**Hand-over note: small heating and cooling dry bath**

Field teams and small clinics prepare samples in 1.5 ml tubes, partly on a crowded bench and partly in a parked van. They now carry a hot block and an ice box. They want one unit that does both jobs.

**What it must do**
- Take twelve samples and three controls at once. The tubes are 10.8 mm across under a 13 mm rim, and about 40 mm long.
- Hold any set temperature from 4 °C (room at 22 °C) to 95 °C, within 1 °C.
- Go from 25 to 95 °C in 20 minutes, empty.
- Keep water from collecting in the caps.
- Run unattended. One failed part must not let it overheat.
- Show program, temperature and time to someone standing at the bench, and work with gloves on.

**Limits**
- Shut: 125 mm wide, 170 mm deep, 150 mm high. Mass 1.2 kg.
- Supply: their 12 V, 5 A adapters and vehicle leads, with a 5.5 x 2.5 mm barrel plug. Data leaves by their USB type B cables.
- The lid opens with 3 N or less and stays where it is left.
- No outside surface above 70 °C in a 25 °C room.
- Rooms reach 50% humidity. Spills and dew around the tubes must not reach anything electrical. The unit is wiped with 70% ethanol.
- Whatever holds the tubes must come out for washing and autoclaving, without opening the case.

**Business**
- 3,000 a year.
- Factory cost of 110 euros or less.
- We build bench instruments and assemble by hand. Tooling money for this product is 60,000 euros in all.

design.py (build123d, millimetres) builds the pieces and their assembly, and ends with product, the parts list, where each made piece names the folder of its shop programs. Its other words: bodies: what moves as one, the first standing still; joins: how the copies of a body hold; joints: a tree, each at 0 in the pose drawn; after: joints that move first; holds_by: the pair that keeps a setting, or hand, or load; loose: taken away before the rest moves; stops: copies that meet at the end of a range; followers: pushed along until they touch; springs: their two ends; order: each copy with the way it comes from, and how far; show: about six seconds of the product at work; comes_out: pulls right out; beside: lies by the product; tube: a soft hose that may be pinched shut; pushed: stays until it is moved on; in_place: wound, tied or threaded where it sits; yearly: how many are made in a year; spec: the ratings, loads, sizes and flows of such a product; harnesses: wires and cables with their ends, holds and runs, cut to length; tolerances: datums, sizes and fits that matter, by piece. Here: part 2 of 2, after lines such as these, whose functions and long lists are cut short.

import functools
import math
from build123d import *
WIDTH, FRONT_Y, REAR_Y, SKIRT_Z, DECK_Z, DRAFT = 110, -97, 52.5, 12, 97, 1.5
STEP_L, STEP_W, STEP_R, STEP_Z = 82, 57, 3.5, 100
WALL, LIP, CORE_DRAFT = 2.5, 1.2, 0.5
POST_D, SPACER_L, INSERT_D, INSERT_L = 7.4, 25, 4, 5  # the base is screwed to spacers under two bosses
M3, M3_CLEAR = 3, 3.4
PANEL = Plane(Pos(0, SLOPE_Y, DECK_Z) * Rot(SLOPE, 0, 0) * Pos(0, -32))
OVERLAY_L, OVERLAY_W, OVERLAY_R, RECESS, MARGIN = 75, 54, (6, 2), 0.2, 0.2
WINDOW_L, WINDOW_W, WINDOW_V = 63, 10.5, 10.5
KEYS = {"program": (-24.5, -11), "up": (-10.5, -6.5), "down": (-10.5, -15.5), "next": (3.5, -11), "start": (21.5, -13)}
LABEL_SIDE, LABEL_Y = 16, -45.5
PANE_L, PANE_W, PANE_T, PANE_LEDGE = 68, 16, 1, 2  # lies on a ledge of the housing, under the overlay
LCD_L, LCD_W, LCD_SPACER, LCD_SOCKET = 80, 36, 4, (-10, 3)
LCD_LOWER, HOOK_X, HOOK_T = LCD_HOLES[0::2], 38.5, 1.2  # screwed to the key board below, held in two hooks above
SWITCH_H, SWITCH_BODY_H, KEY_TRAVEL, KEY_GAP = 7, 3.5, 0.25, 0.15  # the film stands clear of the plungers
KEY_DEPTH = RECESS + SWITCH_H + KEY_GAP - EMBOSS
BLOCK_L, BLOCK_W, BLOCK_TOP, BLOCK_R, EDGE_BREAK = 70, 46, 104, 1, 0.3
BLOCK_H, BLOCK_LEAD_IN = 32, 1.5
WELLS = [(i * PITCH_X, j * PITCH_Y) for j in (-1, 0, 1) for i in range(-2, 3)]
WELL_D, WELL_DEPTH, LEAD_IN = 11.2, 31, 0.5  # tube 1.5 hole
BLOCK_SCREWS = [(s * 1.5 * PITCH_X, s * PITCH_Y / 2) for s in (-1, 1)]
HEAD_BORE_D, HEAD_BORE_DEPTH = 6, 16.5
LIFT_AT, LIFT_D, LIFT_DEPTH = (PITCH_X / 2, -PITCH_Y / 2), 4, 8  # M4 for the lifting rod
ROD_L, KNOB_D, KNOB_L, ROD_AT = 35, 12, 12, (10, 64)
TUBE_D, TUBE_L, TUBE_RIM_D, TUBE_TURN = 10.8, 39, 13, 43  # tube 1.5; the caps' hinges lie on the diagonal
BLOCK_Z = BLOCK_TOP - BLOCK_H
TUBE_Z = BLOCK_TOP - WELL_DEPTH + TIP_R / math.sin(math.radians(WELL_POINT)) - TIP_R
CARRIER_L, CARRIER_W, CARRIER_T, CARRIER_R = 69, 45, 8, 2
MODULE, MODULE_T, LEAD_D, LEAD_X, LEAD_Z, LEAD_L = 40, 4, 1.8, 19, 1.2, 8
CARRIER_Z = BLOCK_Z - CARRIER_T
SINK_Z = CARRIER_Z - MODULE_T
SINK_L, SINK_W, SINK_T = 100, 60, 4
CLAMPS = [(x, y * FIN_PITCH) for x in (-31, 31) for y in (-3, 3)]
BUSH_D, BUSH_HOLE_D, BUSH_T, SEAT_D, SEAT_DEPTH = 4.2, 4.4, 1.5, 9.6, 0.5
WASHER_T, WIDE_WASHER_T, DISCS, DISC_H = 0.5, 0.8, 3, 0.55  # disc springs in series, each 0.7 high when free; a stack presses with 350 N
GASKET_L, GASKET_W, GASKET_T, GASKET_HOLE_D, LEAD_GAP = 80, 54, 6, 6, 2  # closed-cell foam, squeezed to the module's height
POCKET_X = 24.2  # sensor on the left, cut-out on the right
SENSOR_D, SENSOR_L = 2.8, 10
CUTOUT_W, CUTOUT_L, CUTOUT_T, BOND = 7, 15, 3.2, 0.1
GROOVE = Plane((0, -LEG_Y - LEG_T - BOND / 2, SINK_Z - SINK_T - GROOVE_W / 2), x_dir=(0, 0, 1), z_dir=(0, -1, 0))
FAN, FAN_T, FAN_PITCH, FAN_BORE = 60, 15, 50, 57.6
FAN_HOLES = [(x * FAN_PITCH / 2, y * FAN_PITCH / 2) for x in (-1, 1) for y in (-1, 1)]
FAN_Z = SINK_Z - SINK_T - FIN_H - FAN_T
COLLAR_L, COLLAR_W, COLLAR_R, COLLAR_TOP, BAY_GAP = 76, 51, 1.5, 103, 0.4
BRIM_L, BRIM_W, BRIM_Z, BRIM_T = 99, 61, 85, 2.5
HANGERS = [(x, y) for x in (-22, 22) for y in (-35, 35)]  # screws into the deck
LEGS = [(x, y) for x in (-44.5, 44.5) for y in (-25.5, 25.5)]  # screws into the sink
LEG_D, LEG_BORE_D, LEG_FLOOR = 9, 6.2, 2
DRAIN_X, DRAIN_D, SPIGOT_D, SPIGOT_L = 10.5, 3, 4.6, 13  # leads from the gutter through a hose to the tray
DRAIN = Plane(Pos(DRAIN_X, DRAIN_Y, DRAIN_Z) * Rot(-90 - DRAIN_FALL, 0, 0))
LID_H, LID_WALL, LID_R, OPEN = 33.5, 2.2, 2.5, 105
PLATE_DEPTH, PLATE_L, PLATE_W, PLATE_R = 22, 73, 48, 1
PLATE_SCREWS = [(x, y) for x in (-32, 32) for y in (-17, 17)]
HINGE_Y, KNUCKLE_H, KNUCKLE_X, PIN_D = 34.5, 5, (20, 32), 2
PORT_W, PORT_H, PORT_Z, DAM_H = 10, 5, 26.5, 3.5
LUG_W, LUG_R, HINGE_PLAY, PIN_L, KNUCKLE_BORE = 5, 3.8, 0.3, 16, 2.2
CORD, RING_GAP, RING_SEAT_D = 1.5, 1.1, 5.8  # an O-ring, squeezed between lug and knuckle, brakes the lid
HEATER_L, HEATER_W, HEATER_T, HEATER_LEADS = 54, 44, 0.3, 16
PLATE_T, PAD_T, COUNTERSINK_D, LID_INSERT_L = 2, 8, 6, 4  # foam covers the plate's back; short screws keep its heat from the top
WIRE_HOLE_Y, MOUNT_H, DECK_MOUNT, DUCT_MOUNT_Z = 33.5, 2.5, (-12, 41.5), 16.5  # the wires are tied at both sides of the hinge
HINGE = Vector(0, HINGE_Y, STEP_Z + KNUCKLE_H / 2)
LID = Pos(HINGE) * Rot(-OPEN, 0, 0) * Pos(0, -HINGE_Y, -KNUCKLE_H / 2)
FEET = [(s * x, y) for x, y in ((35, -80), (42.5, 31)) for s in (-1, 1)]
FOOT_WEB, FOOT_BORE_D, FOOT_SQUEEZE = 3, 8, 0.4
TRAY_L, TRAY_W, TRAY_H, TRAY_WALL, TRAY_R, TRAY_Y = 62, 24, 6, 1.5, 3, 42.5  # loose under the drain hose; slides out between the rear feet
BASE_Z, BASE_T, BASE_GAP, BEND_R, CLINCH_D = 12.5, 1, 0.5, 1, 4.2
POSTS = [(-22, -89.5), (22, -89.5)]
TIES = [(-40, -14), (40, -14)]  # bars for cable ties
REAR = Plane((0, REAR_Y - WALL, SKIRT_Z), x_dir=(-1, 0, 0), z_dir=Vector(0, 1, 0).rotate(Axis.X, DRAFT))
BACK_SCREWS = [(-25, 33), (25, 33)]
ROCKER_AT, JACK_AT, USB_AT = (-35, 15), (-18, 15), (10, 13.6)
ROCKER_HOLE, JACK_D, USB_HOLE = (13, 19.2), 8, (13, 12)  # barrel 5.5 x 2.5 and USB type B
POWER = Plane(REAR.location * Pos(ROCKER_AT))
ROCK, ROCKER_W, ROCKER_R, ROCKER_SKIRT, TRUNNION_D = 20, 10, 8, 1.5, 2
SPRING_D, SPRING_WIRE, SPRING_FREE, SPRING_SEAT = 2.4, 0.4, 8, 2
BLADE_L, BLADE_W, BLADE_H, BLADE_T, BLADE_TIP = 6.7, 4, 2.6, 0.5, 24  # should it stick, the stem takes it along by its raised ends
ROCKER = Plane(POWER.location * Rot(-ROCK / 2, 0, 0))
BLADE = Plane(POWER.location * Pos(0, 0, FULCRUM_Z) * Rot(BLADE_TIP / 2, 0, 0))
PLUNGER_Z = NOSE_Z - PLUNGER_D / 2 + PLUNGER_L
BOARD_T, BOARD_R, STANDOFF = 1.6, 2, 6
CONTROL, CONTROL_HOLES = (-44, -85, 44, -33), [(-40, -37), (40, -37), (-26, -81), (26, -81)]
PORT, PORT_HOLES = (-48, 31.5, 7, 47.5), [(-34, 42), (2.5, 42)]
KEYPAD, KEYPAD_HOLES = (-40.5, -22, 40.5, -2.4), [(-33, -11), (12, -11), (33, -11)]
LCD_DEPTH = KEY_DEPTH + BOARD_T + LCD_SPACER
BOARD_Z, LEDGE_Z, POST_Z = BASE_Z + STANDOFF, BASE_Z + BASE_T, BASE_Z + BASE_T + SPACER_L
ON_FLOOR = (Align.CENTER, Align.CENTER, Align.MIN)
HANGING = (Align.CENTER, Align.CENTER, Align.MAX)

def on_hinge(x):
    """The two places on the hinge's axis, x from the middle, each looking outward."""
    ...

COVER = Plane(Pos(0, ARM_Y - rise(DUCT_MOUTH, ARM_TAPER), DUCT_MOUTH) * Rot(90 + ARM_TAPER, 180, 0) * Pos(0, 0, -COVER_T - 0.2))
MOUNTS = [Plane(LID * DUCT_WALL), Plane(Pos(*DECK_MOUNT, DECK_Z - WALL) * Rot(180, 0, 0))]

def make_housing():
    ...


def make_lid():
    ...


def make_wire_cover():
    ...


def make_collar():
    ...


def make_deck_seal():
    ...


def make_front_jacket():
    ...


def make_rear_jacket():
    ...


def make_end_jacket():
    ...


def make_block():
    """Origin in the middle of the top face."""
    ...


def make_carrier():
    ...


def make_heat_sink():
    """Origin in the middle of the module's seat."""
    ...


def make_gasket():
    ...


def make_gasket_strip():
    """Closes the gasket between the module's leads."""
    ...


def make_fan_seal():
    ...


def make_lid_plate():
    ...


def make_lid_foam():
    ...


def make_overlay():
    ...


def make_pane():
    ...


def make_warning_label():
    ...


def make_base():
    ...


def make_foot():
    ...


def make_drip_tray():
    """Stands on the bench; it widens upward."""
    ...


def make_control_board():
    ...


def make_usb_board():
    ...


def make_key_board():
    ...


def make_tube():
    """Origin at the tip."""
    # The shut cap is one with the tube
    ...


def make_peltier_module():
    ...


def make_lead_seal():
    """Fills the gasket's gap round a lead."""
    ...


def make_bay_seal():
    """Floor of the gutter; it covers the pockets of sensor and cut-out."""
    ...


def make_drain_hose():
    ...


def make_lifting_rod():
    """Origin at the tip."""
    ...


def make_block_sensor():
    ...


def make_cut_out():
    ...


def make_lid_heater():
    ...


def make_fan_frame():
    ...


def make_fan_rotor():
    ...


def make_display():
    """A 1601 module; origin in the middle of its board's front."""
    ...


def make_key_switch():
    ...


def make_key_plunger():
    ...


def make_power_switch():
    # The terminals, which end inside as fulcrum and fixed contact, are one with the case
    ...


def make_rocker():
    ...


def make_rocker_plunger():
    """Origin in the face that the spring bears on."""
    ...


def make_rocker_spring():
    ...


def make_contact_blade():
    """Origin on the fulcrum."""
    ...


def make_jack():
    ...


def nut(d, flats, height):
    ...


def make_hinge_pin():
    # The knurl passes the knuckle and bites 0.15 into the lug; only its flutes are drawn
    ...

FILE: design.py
def make_spacer():
    with BuildPart() as p:
        with BuildSketch():
            RegularPolygon(2.5, 6, major_radius=False)
        extrude(amount=SPACER_L)
        Cylinder(M3 / 2, SPACER_L + INSERT_L, align=ON_FLOOR)
        Cylinder(M3 / 2, 8, align=ON_FLOOR, mode=Mode.SUBTRACT)
    return p.part


def make_tie_mount():
    with BuildPart() as p:
        Box(10, 10, 0.6, align=ON_FLOOR)
        Box(6, 3, MOUNT_H, align=ON_FLOOR)
        with Locations((0, 0, 0.6)):
            Box(3, 3, 1.2, align=ON_FLOOR, mode=Mode.SUBTRACT)
    return p.part


def pan_screw(d, length, head_d=5.6, head_h=2.4):
    with BuildPart() as p:
        Cylinder(head_d / 2, head_h, align=ON_FLOOR)
        fillet(edges().sort_by(Axis.Z)[-1], head_h * 0.55)
        Cylinder(d / 2, length, align=HANGING)
        with Locations((0, 0, head_h)), PolarLocations(0, 2, 0, 180):
            Box(d, d / 4, head_h / 2, align=HANGING, mode=Mode.SUBTRACT)
    return p.part


def countersunk_screw(length, head_d=5.6, head_h=1.5):
    """Origin in the head's top."""
    with BuildPart() as p:
        with BuildSketch(Plane.XZ):
            Polygon((0, -length), (M3 / 2, -length), (M3 / 2, -head_h), (head_d / 2, (head_d - M3) / 2 - head_h), (head_d / 2, 0), (0, 0), align=None)
        revolve()
        with PolarLocations(0, 2, 0, 180):
            Box(M3, M3 / 4, 1, align=HANGING, mode=Mode.SUBTRACT)
    return p.part


def cap_screw(length):
    with BuildPart() as p:
        Cylinder(2.75, M3, align=ON_FLOOR)
        Cylinder(M3 / 2, length, align=HANGING)
        with BuildSketch(Plane.XY.offset(M3)):
            RegularPolygon(1.25, 6, major_radius=False)
        extrude(amount=-1.5, mode=Mode.SUBTRACT)
    return p.part


def ring(bore, *steps):
    """Washers, bushes and nuts: steps of (outside, from, to) along z."""
    with BuildPart() as p:
        for d, z0, z1 in steps:
            with BuildSketch(Plane.XY.offset(z0)):
                Circle(d / 2)
                Circle(bore / 2, mode=Mode.SUBTRACT)
            extrude(amount=z1 - z0)
    return p.part


def make_disc_spring():
    with BuildPart() as p:
        with BuildSketch(Plane.XZ):
            Polygon((4, 0), (4, 0.5), (1.6, DISC_H), (1.6, DISC_H - 0.5), align=None)
        revolve()
    return p.part


def spots(points, z, plane=Plane.XY, down=False):
    return [plane.location * Pos(x, y, z) * Rot(180 * down, 0, 0) for x, y in points]


if __name__ == "__main__":
    seat_z, web_z = SINK_Z - SINK_T + SEAT_DEPTH, BASE_Z - FOOT_WEB + FOOT_SQUEEZE
    lid, plate_top = Plane(LID), PLATE_DEPTH + PLATE_T
    tube, foot, switch, plunger, disc = make_tube(), make_foot(), make_key_switch(), make_key_plunger(), make_disc_spring()
    screw, tapping, small_tapping = pan_screw(M3, 6), pan_screw(2.9, 9.5, 5.5), pan_screw(2.2, 6.5, 4.2, 1.8)
    washer, bush = ring(3.2, (7, 0, WASHER_T)), ring(3.1, (8, 0, BUSH_T), (BUSH_D, -4, 0))
    clinch, standoff, insert = ring(M3, (6.3, 0, 1.5), (CLINCH_D, -0.9, 0)), ring(M3, (CLINCH_D, 0, STANDOFF)), ring(M3, (INSERT_D, -INSERT_L, 0))
    pin, wide_washer = make_hinge_pin(), ring(3.2, (9, 0, WIDE_WASHER_T))
    in_series = [Pos(0, 0, (k + k % 2) * DISC_H) * Rot(180 * k, 0, 0) for k in range(DISCS)]
    on_collar = [Rot(0, 0, 90 * k) * Pos(0, -across / 2, CARRIER_Z) * Rot(90, 0, 0) for k, across in enumerate(2 * (COLLAR_W, COLLAR_L))]
    # Foam, hose, O-rings and feet have their free sizes, and reach into what squeezes them
    assembly = Compound(children=[
        Pos() * make_housing(),  # Housing-1
        *[at * insert for at in spots(POSTS, POST_Z, down=True)],  # Insert
        *[at * make_spacer() for at in spots(POSTS, LEDGE_Z)],  # Spacer
        PANEL.location * Pos(0, 0, -RECESS) * make_overlay(),  # Overlay-1
        Pos(0, LABEL_Y, DECK_Z) * make_warning_label(),  # Warning label-1
        PANEL.location * Pos(0, WINDOW_V, -RECESS - PANE_T) * make_pane(),  # Pane-1
        PANEL.location * Pos(0, WINDOW_V, -LCD_DEPTH) * make_display(),  # Display-1
        *[at * ring(2.2, (4, 0, LCD_SPACER)) for at in spots(LCD_LOWER, -LCD_DEPTH, PANEL)],  # Display spacer
        *[at * pan_screw(2, 10, 4, 1.6) for at in spots(LCD_LOWER, -LCD_DEPTH - BOARD_T, PANEL, True)],  # Display screw
        *[at * nut(2, 4, 1.6) for at in spots(LCD_LOWER, -KEY_DEPTH, PANEL)],  # Display nut
        PANEL.location * Pos(0, 0, -KEY_DEPTH - BOARD_T) * make_key_board(),  # Key board-1
        *[at * switch for at in spots(KEYS.values(), -KEY_DEPTH, PANEL)],  # Key switch
        *[at * plunger for at in spots(KEYS.values(), -KEY_DEPTH, PANEL)],  # Key plunger
        *[at * small_tapping for at in spots(KEYPAD_HOLES, -KEY_DEPTH - BOARD_T, PANEL, True)],  # Panel screw
        Pos(0, 0, SINK_Z) * make_heat_sink(),  # Heat sink-1
        Pos(0, 0, CARRIER_Z - GASKET_T) * make_gasket(),  # Gasket-1
        Pos(0, -MODULE / 2, SINK_Z + (MODULE_T - GASKET_T) / 2) * make_gasket_strip(),  # Gasket strip-1
        Pos(0, 0, SINK_Z) * make_peltier_module(),  # Peltier module-1
        *[Pos(side * LEAD_X, -MODULE / 2, SINK_Z) * make_lead_seal() for side in (-1, 1)],  # Lead seal
        Pos(0, 0, CARRIER_Z) * make_carrier(),  # Carrier-1
        Pos(-POCKET_X, -CARRIER_W / 2, CARRIER_Z + SENSOR_D / 2 + BOND / 2) * make_block_sensor(),  # Block sensor-1
        Pos(POCKET_X, -CARRIER_W / 2, CARRIER_Z + BOND) * make_cut_out(),  # Thermal cut-out-1
        GROOVE.location * make_cut_out(),  # Sink cut-out-1
        *[at * bush for at in spots(CLAMPS, seat_z, down=True)],  # Insulating bush
        *[at * wide_washer for at in spots(CLAMPS, seat_z - BUSH_T, down=True)],  # Wide washer
        *[at * layer * disc for layer in in_series for at in spots(CLAMPS, seat_z - BUSH_T - WIDE_WASHER_T, down=True)],  # Disc spring
        *[at * cap_screw(16) for at in spots(CLAMPS, seat_z - BUSH_T - WIDE_WASHER_T - DISCS * DISC_H, down=True)],  # Clamp screw
        Pos(0, 0, FAN_Z) * make_fan_frame(),  # Fan-1
        Pos(0, 0, FAN_Z) * make_fan_rotor(),  # Fan rotor-1
        *[at * cap_screw(20) for at in spots(FAN_HOLES, FAN_Z, down=True)],  # Fan screw, thread lock
        Pos() * make_collar(),  # Collar-1
        Pos() * make_bay_seal(),  # Bay seal-1
        on_collar[0] * make_front_jacket(),  # Front jacket-1
        on_collar[2] * make_rear_jacket(),  # Rear jacket-1
        *[at * make_end_jacket() for at in on_collar[1::2]],  # End jacket
        Pos(DRAIN_X, 0) * make_drain_hose(),  # Drain hose-1
        Pos(0, 0, BRIM_Z + BRIM_T) * make_deck_seal(),  # Deck seal-1
        *[at * screw for at in spots(LEGS, SINK_Z + LEG_FLOOR)],  # Sink screw
        *[at * tapping for at in spots(HANGERS, BRIM_Z, down=True)],  # Collar screw
        Pos(0, 0, BLOCK_TOP) * make_block(),  # Block-1
        *[at * cap_screw(20) for at in spots(BLOCK_SCREWS, BLOCK_TOP - HEAD_BORE_DEPTH)],  # Block screw
        *[at * Rot(0, 0, TUBE_TURN) * tube for at in spots(WELLS, TUBE_Z)],  # Sample tube
        Pos(*ROD_AT, LIFT_D / 2) * Rot(0, -math.degrees(math.acos((KNOB_D - LIFT_D) / 2 / ROD_L)), 0) * make_lifting_rod(),  # Lifting rod-1
        Pos(0, TRAY_Y) * make_drip_tray(),  # Drip tray-1
        LID * make_lid(),  # Lid-1
        LID * COVER.location * make_wire_cover(),  # Wire cover-1
        LID * Pos(0, 0, plate_top + HEATER_T) * make_lid_foam(),  # Lid foam-1
        LID * Pos(0, 0, PLATE_DEPTH) * make_lid_plate(),  # Lid plate-1
        LID * Pos(0, 0, plate_top) * make_lid_heater(),  # Lid heater-1
        *[at * ring(M3, (INSERT_D, -LID_INSERT_L, 0)) for at in spots(PLATE_SCREWS, plate_top, lid, True)],  # Lid insert
        *[at * countersunk_screw(6) for at in spots(PLATE_SCREWS, PLATE_DEPTH, lid, True)],  # Plate screw
        *[at * pin for at in on_hinge(KNUCKLE_X[0] - HINGE_PLAY - LUG_W)],  # Hinge pin
        *[at * Torus((PIN_D + CORD) / 2, CORD / 2) for at in on_hinge(KNUCKLE_X[0] - RING_GAP + CORD / 2)],  # Friction ring
        *[at.location * make_tie_mount() for at in MOUNTS],  # Tie mount
        Pos() * make_base(),  # Base-1
        *[at * clinch for at in spots(FEET, LEDGE_Z) + spots(BACK_SCREWS, -BASE_T, REAR, True)],  # Clinch nut
        *[at * standoff for at in spots(CONTROL_HOLES + PORT_HOLES, BASE_Z)],  # Standoff
        *[at * foot for at in spots(FEET, 0)],  # Foot
        *[at * washer for at in spots(FEET, web_z, down=True)],  # Washer
        *[at * screw for at in spots(FEET, web_z - WASHER_T, down=True)],  # Foot screw
        Pos(0, 0, BASE_Z + BASE_T / 2) * make_fan_seal(),  # Fan seal-1
        Pos(0, 0, BOARD_Z) * make_control_board(),  # Control board-1
        Pos(0, 0, BOARD_Z) * make_usb_board(),  # USB board-1
        *[at * screw for at in spots(CONTROL_HOLES + PORT_HOLES, BOARD_Z + BOARD_T)],  # Board screw
        POWER.location * make_power_switch(),  # Power switch-1
        ROCKER.location * make_rocker(),  # Rocker-1
        ROCKER.location * Pos(0, 0, PLUNGER_Z) * make_rocker_spring(),  # Rocker spring-1
        ROCKER.location * Pos(0, 0, PLUNGER_Z) * make_rocker_plunger(),  # Rocker plunger-1
        BLADE.location * make_contact_blade(),  # Contact blade-1
        REAR.location * Pos(JACK_AT) * make_jack(),  # DC jack-1
        spots([JACK_AT], -BASE_T, REAR, True)[0] * nut(JACK_D, 13, 4),  # Jack nut-1
        *[at * screw for at in spots(POSTS, BASE_Z, down=True) + spots(BACK_SCREWS, WALL, REAR)],  # Base screw
    ])


def copies(name, last, first=1):
    return [f"{name}-{k}" for k in range(first, last + 1)]


def put(names, way, travel=30):
    return {"put": [names] if isinstance(names, str) else names, "from": way, "travel": travel}


def made(folder, material, finish, **more):
    return {"folder": folder, "material": material, "finish": finish, **more}


def bought(name, material, finish, grams, **more):
    return {"bought": name, "material": material, "finish": finish, "grams": grams, **more}


def thread(male, d, pitch, start, stop):
    return {"male": male, "d": d, "pitch": pitch, "from": [0, 0, start], "to": [0, 0, stop]}


def plug(ref, board="Control board-1", **more):
    return {"board": board, "ref": ref, **more}


def end(on, by, at, out, **more):
    return {"on": on, "by": by, "at": at, "out": out, **more}


def tape(y):
    return {"by": "tape", "on": "Housing-1", "at": (-45, y, DECK_Z - WALL - 1.3), "along": FORWARD}


def potted(x, height):
    """Sealant closes the collar's window before the bay seal is poured."""
    return {"by": "glue", "on": "Collar-1", "at": (x, -COLLAR_W / 2, CARRIER_Z + height / 2), "along": FORWARD, "after": "Sink screw-4"}


def tie(k, **more):
    return {"tie": f"Tie mount-{k}", "at": MOUNTS[k - 1].from_local_coords((0, 0, MOUNT_H + 1.2)), "along": MOUNTS[k - 1].x_dir, **more}


def wires(to, size, *cores):
    """Pin for pin from the control board; each core is net, colour, amps."""
    return [[net, f"control.{k}", f"{to}.{k}", f"{size} {colour}", amps] for k, (net, colour, amps) in enumerate(cores, 1)]


def act(name, joint, start, stop, grip, at, by, curve, source="worked"):
    return {"act": name, "joint": joint, "from": start, "to": stop, "grip": grip, "at": at, "hold": "Housing-1", "by": by, "curve": curve, "source": source}


UP, DOWN, FORWARD, BACKWARD, LEFT, RIGHT = (0, 0, 1), (0, 0, -1), (0, -1, 0), (0, 1, 0), (-1, 0, 0), (1, 0, 0)
LID_UP, in_lid, on_panel, on_rear = Plane(LID).z_dir, Plane(LID).from_local_coords, PANEL.from_local_coords, REAR.from_local_coords
WHITE, STAINLESS = "#f1f1f3 plastic", {"material": "stainless steel 304", "finish": "stainless steel"}
FAN_UNIT, KEY_UNIT = "fan 60x60x15 12 V 2 W", "tactile switch 6x6x7 1.3 N"
SWITCH_UNIT = f"rocker switch 21x15 12 V 10 A, 4 N, snap-in; compression spring of wire {SPRING_WIRE}, free length {SPRING_FREE}, 9 active coils, 3.6 N/mm"
FLAT = {"place": 0.025, "ra": 1.6}
PICKED = "Sample tube-5"
OTHER_TUBES = [t for t in copies("Sample tube", len(WELLS)) if t != PICKED]
CAP, LID_GRIP, UNSCREW = (*WELLS[4], TUBE_Z + TUBE_L - 3), in_lid((STEP_L / 2, -20, 10)), 10 * 360
BRAKE = [[c, "Lid-1"] for c in copies("Friction ring", 2)]
CLICK = ["Rocker plunger-1", "Contact blade-1"]
LEAD_Y, TIE_Z = -MODULE / 2 - LEAD_L, LEDGE_Z + 2

# Leads that end on the control board are long enough to be plugged before the base goes on
HARNESSES = [
    {"name": "Power", "after": "Board screw-6",
     "ends": {"control": plug("J1"), "jack": end("DC jack-1", "solder", on_rear((JACK_AT[0] - 3.25, JACK_AT[1], -11)), RIGHT, row=UP, pitch=2.5),
              "switch": end("Power switch-1", "solder", on_rear((*ROCKER_AT, -17)), FORWARD, row=UP, pitch=7)},
     "holds": {"fork": {"at": (36, 14, 24), "along": FORWARD}, "tie": {"tie": "Base-1", "at": (*TIES[1], TIE_Z), "along": FORWARD}},
     "runs": [["jack", 34, (29, 34, 27), "fork"], ["switch", 20, "fork"], ["fork", 32, "tie", 55, (39, -36, 36), "control"]],
     "wires": [["DC", "jack.1", "switch.1", "AWG20 red", 4.7], ["VIN", "switch.2", "control.1", "AWG20 red", 4.7], ["GND", "jack.2", "control.2", "AWG20 black", 4.7]]},
    {"name": "USB", "after": "Board screw-6", "ends": {"control": plug("J6"), "port": plug("J2", "USB board-1")},
     "holds": {"tie": {"tie": "Base-1", "at": (*TIES[0], TIE_Z), "along": FORWARD}},
     "runs": [{"via": ["port", 60, (-42, 28, 28), "tie", 45, (-40, -36, 30), "control"], "cover": "twisted"}],
     "wires": wires("port", "AWG28", ("GND", "black", 0.01), ("TXD", "green", 0.01), ("RXD", "white", 0.01))},
    {"name": "Peltier", "after": "@stack",
     "ends": {"control": plug("J2"), "cutout": end("Thermal cut-out-1", "lead", (POCKET_X, -CARRIER_W / 2, CARRIER_Z + CUTOUT_T / 2), FORWARD, row=RIGHT, pitch=3.5),
              "guard": end("Sink cut-out-1", "lead", GROOVE.from_local_coords((0, 0, CUTOUT_T / 2)), RIGHT, row=UP, pitch=3.5),
              "plus": end("Peltier module-1", "solder", (LEAD_X, LEAD_Y, SINK_Z + LEAD_Z), FORWARD), "minus": end("Peltier module-1", "solder", (-LEAD_X, LEAD_Y, SINK_Z + LEAD_Z), FORWARD)},
     "holds": {"seal": potted(POCKET_X, CUTOUT_T), "fork": {"at": (14, -46, 57), "along": (0, -1, -1)}},
     "runs": [["cutout", 3, "seal", 28, "fork"], ["plus", 20, "fork"], ["minus", 42, "fork"], ["guard", 34, (10, -29, 52), "fork"], ["fork", 70, (28, -60, 48), "control"]],
     "wires": [["TEC_A", "control.1", "cutout.1", "AWG20 silicone red", 3.5], ["TEC_PLUS", "cutout.2", "plus.1", "AWG20 silicone red", 3.5],
               ["TEC_B", "control.2", "guard.1", "AWG20 silicone black", 3.5], ["TEC_MINUS", "guard.2", "minus.1", "AWG20 silicone black", 3.5]]},
    {"name": "Sensor", "after": "@stack",
     "ends": {"control": plug("J4"), "probe": end("Block sensor-1", "lead", (-POCKET_X, -CARRIER_W / 2, CARRIER_Z + SENSOR_D / 2), FORWARD, row=RIGHT, pitch=1)},
     "holds": {"seal": potted(-POCKET_X, SENSOR_D)},
     "runs": [["probe", 3, "seal"], {"via": ["seal", 95, (-27, -52, 52), "control"], "cover": "twisted"}],
     "wires": wires("probe", "AWG28 PTFE", ("T_BLOCK", "white", 0.001), ("GND", "white", 0.001))},
    {"name": "Fan", "after": "@stack",
     "ends": {"control": plug("J5"), "fan": end("Fan-1", "lead", (-4, -FAN / 2, FAN_Z + FAN_T - 2), FORWARD, row=RIGHT, pitch=1.2)},
     "runs": [{"via": ["fan", 75, (-2, -52, 40), (-10, -48, 50), "control"], "cover": "twisted"}],
     "wires": wires("fan", "AWG26", ("FAN_LOW", "black", 0.17), ("FAN_12V", "red", 0.17))},
    {"name": "Display", "after": "Panel screw-3",
     "ends": {"control": plug("J7"), "display": end("Display-1", "JST PH 4", on_panel((LCD_SOCKET[0], WINDOW_V + LCD_SOCKET[1], -LCD_DEPTH - BOARD_T - 9)), -PANEL.z_dir, row=RIGHT)},
     "runs": [{"via": ["display", 100, (-20, -60, 50), "control"], "cover": "twisted"}],
     "wires": wires("display", "AWG28", ("GND", "black", 0.03), ("+5V", "red", 0.03), ("SDA", "green", 0.001), ("SCL", "yellow", 0.001))},
    {"name": "Keys", "after": "Panel screw-3", "ends": {"control": plug("J8"), "keys": plug("J1", "Key board-1")},
     "runs": [["keys", 90, (-12, -66, 36), (-32, -72, 42), "control"]],
     "wires": wires("keys", "AWG28", ("+5V", "red", 0.003), *[(f"KEY{k}", "grey", 0.001) for k in range(1, 6)], ("GND", "black", 0.003))},
    # These leads already pass the lid's port when the plate goes in
    {"name": "Lid", "after": "Hinge pin-2",
     "ends": {"control": plug("J3", fitted_in_place=True), "heater": end("Lid heater-1", "lead", in_lid((0, HEATER_LEADS, PORT_Z)), Plane(LID).y_dir, row=RIGHT, pitch=1.2)},
     "holds": {"duct": tie(1, after="Tie mount-1"), "deck": tie(2), "side": tape(15), "front": tape(-30)},
     "runs": [["heater", 25, "duct"], {"via": ["duct", 42, (0, WIRE_HOLE_Y, DECK_Z), "deck"], "cover": "white sleeve"},
              ["deck", 50, "side", 46, "front", 110, (-44, -48, 60), "control"]],
     "wires": wires("heater", "AWG28 silicone", ("LID_12V", "red", 0.85), ("HEAT_LOW", "blue", 0.85), ("T_LID", "white", 0.001), ("GND", "black", 0.001))},
]

ACTS = [
    {"act": "lift", "mate": "the whole unit", "grip": "Housing-1", "at": (WIDTH / 2, -30, 70), "by": ["weight"], "curve": [[0, 10], [50, 10]], "source": "worked"},
    {"act": "plug in", "mate": "barrel plug 5.5x2.5", "grip": "DC jack-1", "at": on_rear(JACK_AT), "hold": "Housing-1", "by": ["the jack's contact spring"],
     "curve": [[0, 0], [3, 10], [9, 7], [10, 15]], "source": "usual"},
    act("switch on", "power", 0, ROCK, "Rocker-1", on_rear((ROCKER_AT[0], ROCKER_AT[1] - 6, 4.5)), ["Rocker spring-1", CLICK],
        [[0, 0], [0.5, 4.1], [6.7, 3.3], [10, 0.1], [13.3, -1], [19.5, -1.7], [ROCK, 4]]),
    act("load tube", "tube", WELL_DEPTH, 0, PICKED, CAP, [[PICKED, "Block-1"]], [[WELL_DEPTH, -0.01], [0, -0.01]]),
    act("close lid", "lid", 0, OPEN, "Lid-1", LID_GRIP, BRAKE, [[0, 1.3], [40, 0.8], [OPEN, 0.4]]),
    # The finger is on the overlay, which first closes its gap to the plunger
    act("key press", "program key", 0, KEY_TRAVEL, "Key plunger-1", on_panel(KEYS["program"]), ["the switch's dome", "the embossed film"], [[0, 1.2], [0.15, 3.2], [0.2, 2.8], [KEY_TRAVEL, 3.6]]),
    act("open lid", "lid", OPEN, 0, "Lid-1", LID_GRIP, BRAKE, [[OPEN, 1.3], [40, 0.8], [0, 0.4]]),
    act("tube from hole", "tube", 0, WELL_DEPTH, PICKED, CAP, [[PICKED, "Block-1"]], [[0, 0.01], [WELL_DEPTH, 0.01]]),
    act("undo block screw", "block screw 1", 0, UNSCREW, "Block screw-1", (*BLOCK_SCREWS[0], BLOCK_TOP - HEAD_BORE_DEPTH + M3), ["the thread's preload, by a 2.5 hex key"], [[0, 300], [30, 5], [UNSCREW, 5]], "usual"),
    act("lift block out", "block", 0, 35, "Block-1", (*LIFT_AT, BLOCK_TOP), ["weight, by the lifting rod in the M4 hole"], [[0, 1.9], [35, 1.9]]),
]

product = {
    "name": "Mini heating and cooling dry bath",
    "yearly": 3000,
    "pieces": {
        "Housing": made("housing", "PC-ABS V0", WHITE),
        "Lid": made("lid", "PC V0", WHITE),
        "Collar": made("collar", "PBT-GF30 V0", WHITE),
        "Block": made("block", "aluminium 6061-T6", "aluminium"),
        "Carrier": made("carrier", "aluminium 6061-T6", "aluminium"),
        "Heat sink": made("heat_sink", "aluminium 6063-T6", "aluminium"),
        "Lid plate": made("lid_plate", "aluminium 5052-H32", "#a9a9a9 aluminium"),
        "Base": made("base", "galvanised steel DX51D", "zinc steel"),
        "Foot": made("foot", "rubber EPDM", "#b4b4b4 rubber"),
        "Drip tray": made("drip_tray", "rubber EPDM", "#b4b4b4 rubber"),
        "Gasket": made("gasket", "foam", "dark grey foam"),  # closed-cell silicone foam
        "Gasket strip": made("gasket_strip", "foam", "dark grey foam"),  # closed-cell silicone foam
        "Lid foam": made("lid_foam", "foam", "dark grey foam"),  # silicone foam
        **{name: made(name.lower().replace(" ", "_"), "foam", "dark grey foam")
           for name in ("Deck seal", "Front jacket", "Rear jacket", "End jacket")},  # closed-cell EPDM foam
        "Bay seal": made("bay_seal", "silicone", "white rubber"),
        "Wire cover": made("wire_cover", "PC V0", WHITE),
        "Fan seal": made("fan_seal", "foam", "dark grey foam"),
        "Overlay": made("overlay", "PET", "#9a9da0 plastic", flexible=True),
        "Pane": made("pane", "PC", "clear"),
        "Warning label": made("warning_label", "PET", "#e8a838 plastic", flexible=True),
        "Control board": made("control_board", "FR4", "green"),
        "Key board": made("key_board", "FR4", "green"),
        "USB board": made("usb_board", "FR4", "green"),
        "Sample tube": bought("microcentrifuge tube 1.5 ml", "PP medical", "#ececef plastic", 1, prop=True),
        "Peltier module": bought("Peltier module 40x40x4 12 V 42 W, cycling grade for 150 C, edge sealed, greased", "alumina", "white ceramic", 22),
        "Block sensor": bought("NTC thermistor probe 10k 2.8x10", "copper", "black plastic", 0.3),
        "Thermal cut-out": bought("bimetal thermal cut-out 115 C 5 A", "steel", "steel", 1.5),
        "Sink cut-out": bought("bimetal thermal cut-out 85 C 5 A", "steel", "steel", 1.5),
        "Lid heater": bought("polyimide foil heater 54x44 12 V 10 W with 10k thermistor and 120 C thermal cut-out", "polyimide", "#b5651d plastic", 3),
        "Fan": bought(FAN_UNIT, "PBT-GF30", "black plastic", 24),
        "Fan rotor": bought(FAN_UNIT, "PBT-GF30", "black plastic", 10),
        "Display": bought("LCD module 16x1 80x36 5 V, blue backlight, I2C", "FR4", "#0a6cf0 plastic", 34),
        "Key switch": bought(KEY_UNIT, "PA6", "black plastic", 0.25),
        "Key plunger": bought(KEY_UNIT, "PA6", "black plastic", 0.05),
        "Power switch": bought(SWITCH_UNIT, "PA6", "black plastic", 3),
        "Rocker": bought(SWITCH_UNIT, "PA6", "black plastic", 1),
        "Rocker plunger": bought(SWITCH_UNIT, "PA6", "white plastic", 0.02),
        "Rocker spring": bought(SWITCH_UNIT, "spring steel", "steel", 0.07),
        "Contact blade": bought(SWITCH_UNIT, "brass C260", "silver", 0.18),
        "DC jack": bought("high-current DC barrel panel socket 5.5x2.5 10 A", "brass", "nickel", 3, threads=[thread(True, JACK_D, 1, 0, -8)]),
        "Jack nut": {"bought": "ISO4035 M8x1"},
        "Hinge pin": bought("knurled pin for plastics 2x16, knurl 2.15", "stainless steel 304", "steel", 0.45),
        "Friction ring": {"bought": "ORING 2x1.5", "material": "rubber EPDM"},
        "Lifting rod": bought("knob screw M4x35, fluted plastic knob 12", "stainless steel 304", "stainless steel", 5, threads=[thread(True, LIFT_D, 0.7, 0, ROD_L)]),
        "Drain hose": bought("silicone hose 6x4", "silicone", "white rubber", 1.3),

        "Lead seal": bought("neutral-cure RTV sealant", "silicone", "white rubber", 0.1),
        "Wide washer": bought("washer ISO7093 3.2x9x0.8", "stainless steel 304", "steel", 0.35),
        "Display spacer": bought("spacer sleeve 2.2x4x4", "PA6", "white plastic", 0.05),
        "Display screw": {"bought": "ISO7045 M2x10"},
        "Display nut": {"bought": "ISO4032 M2"},
        "Insulating bush": bought("shoulder bush M3, 8x1.5 flange", "PPS-GF40", "black plastic", 0.2),
        "Disc spring": bought("disc spring DIN2093 8x3.2x0.5", "spring steel", "blackened steel", 0.2),
        "Spacer": bought("hex spacer M3x25 male-female", "brass", "brass", 4,
                         threads=[thread(True, M3, 0.5, SPACER_L, SPACER_L + INSERT_L), thread(False, M3, 0.5, 0, 8)]),
        "Tie mount": bought("self-adhesive cable tie mount 10x10", "PA6", "white plastic", 0.15),
        "Washer": {"bought": "ISO7089 M3"},
        "Insert": {"bought": "INSERT M3x5"},
        "Lid insert": {"bought": "INSERT M3x4"},
        "Clinch nut": {"bought": "CLINCH M3"},
        "Standoff": {"bought": "STANDOFF M3x6"},
        "Clamp screw": {"bought": "ISO4762 M3x16", **STAINLESS},
        "Block screw": {"bought": "ISO4762 M3x20", **STAINLESS},
        "Plate screw": bought("countersunk screw, cross recess, DIN965 M3x6", "stainless steel 304", "stainless steel", 0.4, threads=[thread(True, M3, 0.5, -1.5, -6)]),
        "Collar screw": {"bought": "TAPPING 2.9x9.5"},
        "Panel screw": {"bought": "TAPPING 2.2x6.5"},
        "Fan screw, thread lock": {"bought": "ISO4762 M3x20"},
        **{f"{name} screw": {"bought": "ISO7045 M3x6"} for name in ("Sink", "Foot", "Board", "Base")},
    },
    "bodies": {
        "frame": ["Housing-1"],
        "lid": ["Lid-1", "Wire cover-1", "Lid foam-1", "Lid plate-1", "Lid heater-1", "Tie mount-1", *copies("Plate screw", 4), *copies("Lid insert", 4)],
        "block": ["Block-1", *OTHER_TUBES],
        "tube": [PICKED],
        "rotor": ["Fan rotor-1"],
        "rocker": ["Rocker-1", "Rocker spring-1"],
        "rocker plunger": ["Rocker plunger-1"],
        "contact blade": ["Contact blade-1"],
        **{f"block screw {k}": [f"Block screw-{k}"] for k in (1, 2)},
        **{f"{key} key": [f"Key plunger-{k}"] for k, key in enumerate(KEYS, 1)},
    },
    "joins": [
        ["Overlay-1", "Housing-1", "glue"],
        ["Pane-1", "Overlay-1", "glue"],
        ["Pane-1", "Housing-1", "glue"],
        ["Warning label-1", "Housing-1", "glue"],
        ["Fan seal-1", "Base-1", "glue"],
        ["Gasket-1", "Heat sink-1", "glue"],
        ["Gasket strip-1", "Heat sink-1", "glue"],
        ["Block sensor-1", "Carrier-1", "glue"],
        ["Thermal cut-out-1", "Carrier-1", "glue"],
        ["Sink cut-out-1", "Heat sink-1", "glue"],
        *[[c, "Collar-1", "glue"] for c in ("Deck seal-1", "Front jacket-1", "Rear jacket-1", *copies("End jacket", 2))],
        *[["Bay seal-1", c, "glue"] for c in ("Collar-1", "Carrier-1")],
        ["Drain hose-1", "Collar-1", "press"],
        ["Lid heater-1", "Lid plate-1", "glue"],
        ["Wire cover-1", "Lid-1", "glue"],
        ["Tie mount-1", "Lid-1", "glue"],
        ["Tie mount-2", "Housing-1", "glue"],
        ["Power switch-1", "Base-1", "snap"],
        *[[c, "Housing-1", "press"] for c in copies("Insert", 2)],  # knurled, and melted in
        *[[c, "Lid-1", "press"] for c in copies("Lid insert", 4)],  # likewise
        *[[c, "Housing-1", "press"] for c in copies("Hinge pin", 2)],
        *[[c, "Base-1", "press"] for c in copies("Clinch nut", 6) + copies("Standoff", 6)],
        *[[c, "Key board-1", "solder"] for c in copies("Key switch", 5)],
        *[[c, "Block-1", "rests"] for c in OTHER_TUBES],
    ],
    "joints": [
        {"name": "lid", "type": "hinge", "on": "frame", "moves": "lid", "at": HINGE, "axis": [1, 0, 0], "range": [0, OPEN], "holds_by": BRAKE[0]},
        {"name": "fan", "type": "hinge", "on": "frame", "moves": "rotor", "at": [0, 0, FAN_Z], "axis": UP},
        {"name": "power", "type": "hinge", "on": "frame", "moves": "rocker", "at": on_rear(ROCKER_AT), "axis": REAR.x_dir, "range": [0, ROCK], "holds_by": CLICK},
        {"name": "rocker plunger", "type": "slide", "on": "rocker", "moves": "rocker plunger", "at": POWER.origin, "axis": ROCKER.z_dir, "range": [0, 0.5]},
        {"name": "contact blade", "type": "hinge", "on": "frame", "moves": "contact blade", "at": BLADE.origin, "axis": -BLADE.x_dir, "range": [0, BLADE_TIP]},
        *[{"name": f"{key} key", "type": "slide", "on": "frame", "moves": f"{key} key", "at": on_panel(at), "axis": -PANEL.z_dir, "range": [0, KEY_TRAVEL]}
          for key, at in KEYS.items()],  # the switches' domes return them
        *[{"name": f"block screw {k}", "type": "screw", "on": "frame", "moves": f"block screw {k}", "at": [x, y, BLOCK_Z], "axis": UP, "pitch": 0.5, "range": [0, UNSCREW], "comes_out": True}
          for k, (x, y) in enumerate(BLOCK_SCREWS, 1)],
        {"name": "block", "type": "slide", "on": "frame", "moves": "block", "at": [0, 0, BLOCK_Z], "axis": UP, "range": [0, 35], "comes_out": True, "holds_by": "hand",
         "after": {"block screw 1": UNSCREW, "block screw 2": UNSCREW}},
        {"name": "tube", "type": "slide", "on": "block", "moves": "tube", "at": [*WELLS[4], BLOCK_TOP], "axis": UP, "range": [0, 90], "loose": True},  # every tube lifts out like this one
    ],
    "stops": [
        {"joint": "lid", "at": 0, "between": ["Lid-1", "Housing-1"]},
        {"joint": "block", "at": 0, "between": ["Block-1", "Carrier-1"]},
        {"joint": "lid", "at": OPEN, "between": ["Lid-1", "Housing-1"]},
        *[{"joint": f"{key} key", "at": KEY_TRAVEL, "between": [f"Key plunger-{k}", f"Key switch-{k}"]} for k, key in enumerate(KEYS, 1)],
        *[{"joint": "power", "at": at, "between": ["Rocker-1", "Power switch-1"]} for at in (0, ROCK)],
        *[{"joint": "contact blade", "at": at, "between": ["Contact blade-1", "Power switch-1"]} for at in (0, BLADE_TIP)],
    ],
    "followers": [
        {"joint": "contact blade", "between": ["Contact blade-1", "Rocker-1"], "pushed": True},  # the plunger tips it a few degrees before the stem would
        {"joint": "rocker plunger", "between": CLICK, "toward": -1},
    ],
    "springs": [{"copy": "Rocker spring-1", "from": ["rocker plunger", ROCKER.offset(PLUNGER_Z).origin], "to": ["rocker", ROCKER.offset(SPRING_SEAT).origin]}],
    "order": [
        {"put": ["Housing-1"]},
        put(copies("Insert", 2), DOWN),
        put(copies("Spacer", 2), DOWN, 40),
        put("Tie mount-2", DOWN, 90),
        {"group": "panel", "steps": [
            {"put": ["Key board-1"]}, *[put([f"Key switch-{k}", f"Key plunger-{k}"], PANEL.z_dir) for k in range(1, 6)], put(copies("Display spacer", 2), -PANEL.z_dir),
            put("Display-1", -PANEL.z_dir), put(copies("Display screw", 2), -PANEL.z_dir), put(copies("Display nut", 2), PANEL.z_dir)]},
        put("@panel", DOWN, 90),
        put(copies("Panel screw", 3), -PANEL.z_dir, 125),
        put("Pane-1", PANEL.z_dir),
        put("Overlay-1", PANEL.z_dir),
        put("Warning label-1", UP),
        {"group": "heated plate", "steps": [{"put": ["Lid plate-1"]}, put("Lid heater-1", LID_UP)]},
        {"group": "lid", "steps": [
            {"put": ["Lid-1"]}, put(copies("Lid insert", 4), -LID_UP, 40), put("Lid foam-1", -LID_UP, 40), put("@heated plate", -LID_UP, 40), put(copies("Plate screw", 4), -LID_UP, 40),
            put("Tie mount-1", MOUNTS[0].z_dir), put("Wire cover-1", Plane(LID * COVER.location).z_dir)]},
        put("Friction ring-1", LEFT),
        put("Friction ring-2", RIGHT),
        put("@lid", UP),
        put("Hinge pin-1", LEFT, 45),
        put("Hinge pin-2", RIGHT, 45),
        {"group": "carrier", "steps": [{"put": ["Carrier-1"]}, put(["Block sensor-1", "Thermal cut-out-1"], DOWN)]},
        {"group": "stack", "steps": [
            {"put": ["Heat sink-1"]}, put("Sink cut-out-1", FORWARD), put("Peltier module-1", UP), put(["Gasket-1", "Gasket strip-1"], UP), put("@carrier", UP),
            *[put(copies(name, 4), DOWN, 45) for name in ("Insulating bush", "Wide washer")],
            *[put(copies("Disc spring", 4 * k + 4, 4 * k + 1), DOWN, 45) for k in range(DISCS)], put(copies("Clamp screw", 4), DOWN, 45),
            {"put": copies("Lead seal", 2), "in_place": "poured"},
            put(["Fan-1", "Fan rotor-1"], DOWN), put(copies("Fan screw, thread lock", 4), DOWN), put("Collar-1", UP), put(copies("Sink screw", 4), UP, 50),
            {"put": ["Bay seal-1"], "in_place": "poured"}, put("Front jacket-1", FORWARD), put("Rear jacket-1", BACKWARD), put("End jacket-1", RIGHT), put("End jacket-2", LEFT),
            put("Drain hose-1", DRAIN.z_dir), put("Deck seal-1", UP)]},
        put("@stack", DOWN, 100),
        put(copies("Collar screw", 4), DOWN, 90),
        {"group": "base", "steps": [
            {"put": ["Base-1"]}, put(copies("Clinch nut", 4), UP), put(copies("Clinch nut", 6, 5), -REAR.z_dir), put(copies("Standoff", 6), DOWN),
            put(copies("Foot", 4), DOWN), put(copies("Washer", 4), DOWN), put(copies("Foot screw", 4), DOWN),
            put("DC jack-1", REAR.z_dir), put("Jack nut-1", -REAR.z_dir), put(["Power switch-1", "Rocker-1", "Rocker spring-1", *CLICK], REAR.z_dir),
            put("Fan seal-1", UP), put("USB board-1", FORWARD), put("Control board-1", UP), put(copies("Board screw", 6), UP, 40)]},
        put("@base", DOWN, 50),
        put(copies("Base screw", 2), DOWN),
        put(copies("Base screw", 4, 3), REAR.z_dir),
        put("Block-1", UP, 40),
        put(copies("Block screw", 2), UP, 45),
        put(copies("Sample tube", len(WELLS)), UP, 40),
        put("Drip tray-1", BACKWARD),
        put("Lifting rod-1", BACKWARD),
    ],
    "beside": ["Lifting rod-1", "Drip tray-1"],
    "show": [
        {"move": {"tube": 35}, "seconds": 0.7},
        {"move": {"tube": 0}, "seconds": 0.7},
        {"move": {"lid": OPEN}, "seconds": 1.2},
        {"move": {"power": ROCK}, "seconds": 0.3},
        {"light": True, "seconds": 0.4},
        {"move": {"start key": KEY_TRAVEL}, "seconds": 0.2},
        {"move": {"start key": 0}, "seconds": 0.2},
        {"move": {"fan": 1440}, "seconds": 1.3, "steady": True},
        {"move": {"lid": 0}, "seconds": 1.2},
    ],
    "harnesses": HARNESSES,
    "tolerances": {  # the faces that pass the heat
        "Heat sink": {"features": [{"at": [0, 0, 0], **FLAT}]},
        "Carrier": {"features": [{"at": [0, 0, z], **FLAT} for z in (0, CARRIER_T)]},
        "Block": {"features": [{"at": [0, 0, -BLOCK_H], **FLAT}]}},
    # The 12 V come from an adapter or a vehicle, outside the product
    "spec": {"size": [WIDTH, None, None], "grams": 1000, "volts": 12, "watts": 60, "hot": {"Block-1": 100, "Lid plate-1": 105, "Lid heater-1": 110}, "range_c": [0, 100],
             "mates": [["Block-1", "tube 1.5 hole"]], "wetted": [PICKED], "meets": ["water", "ethanol"], "acts": ACTS},
}
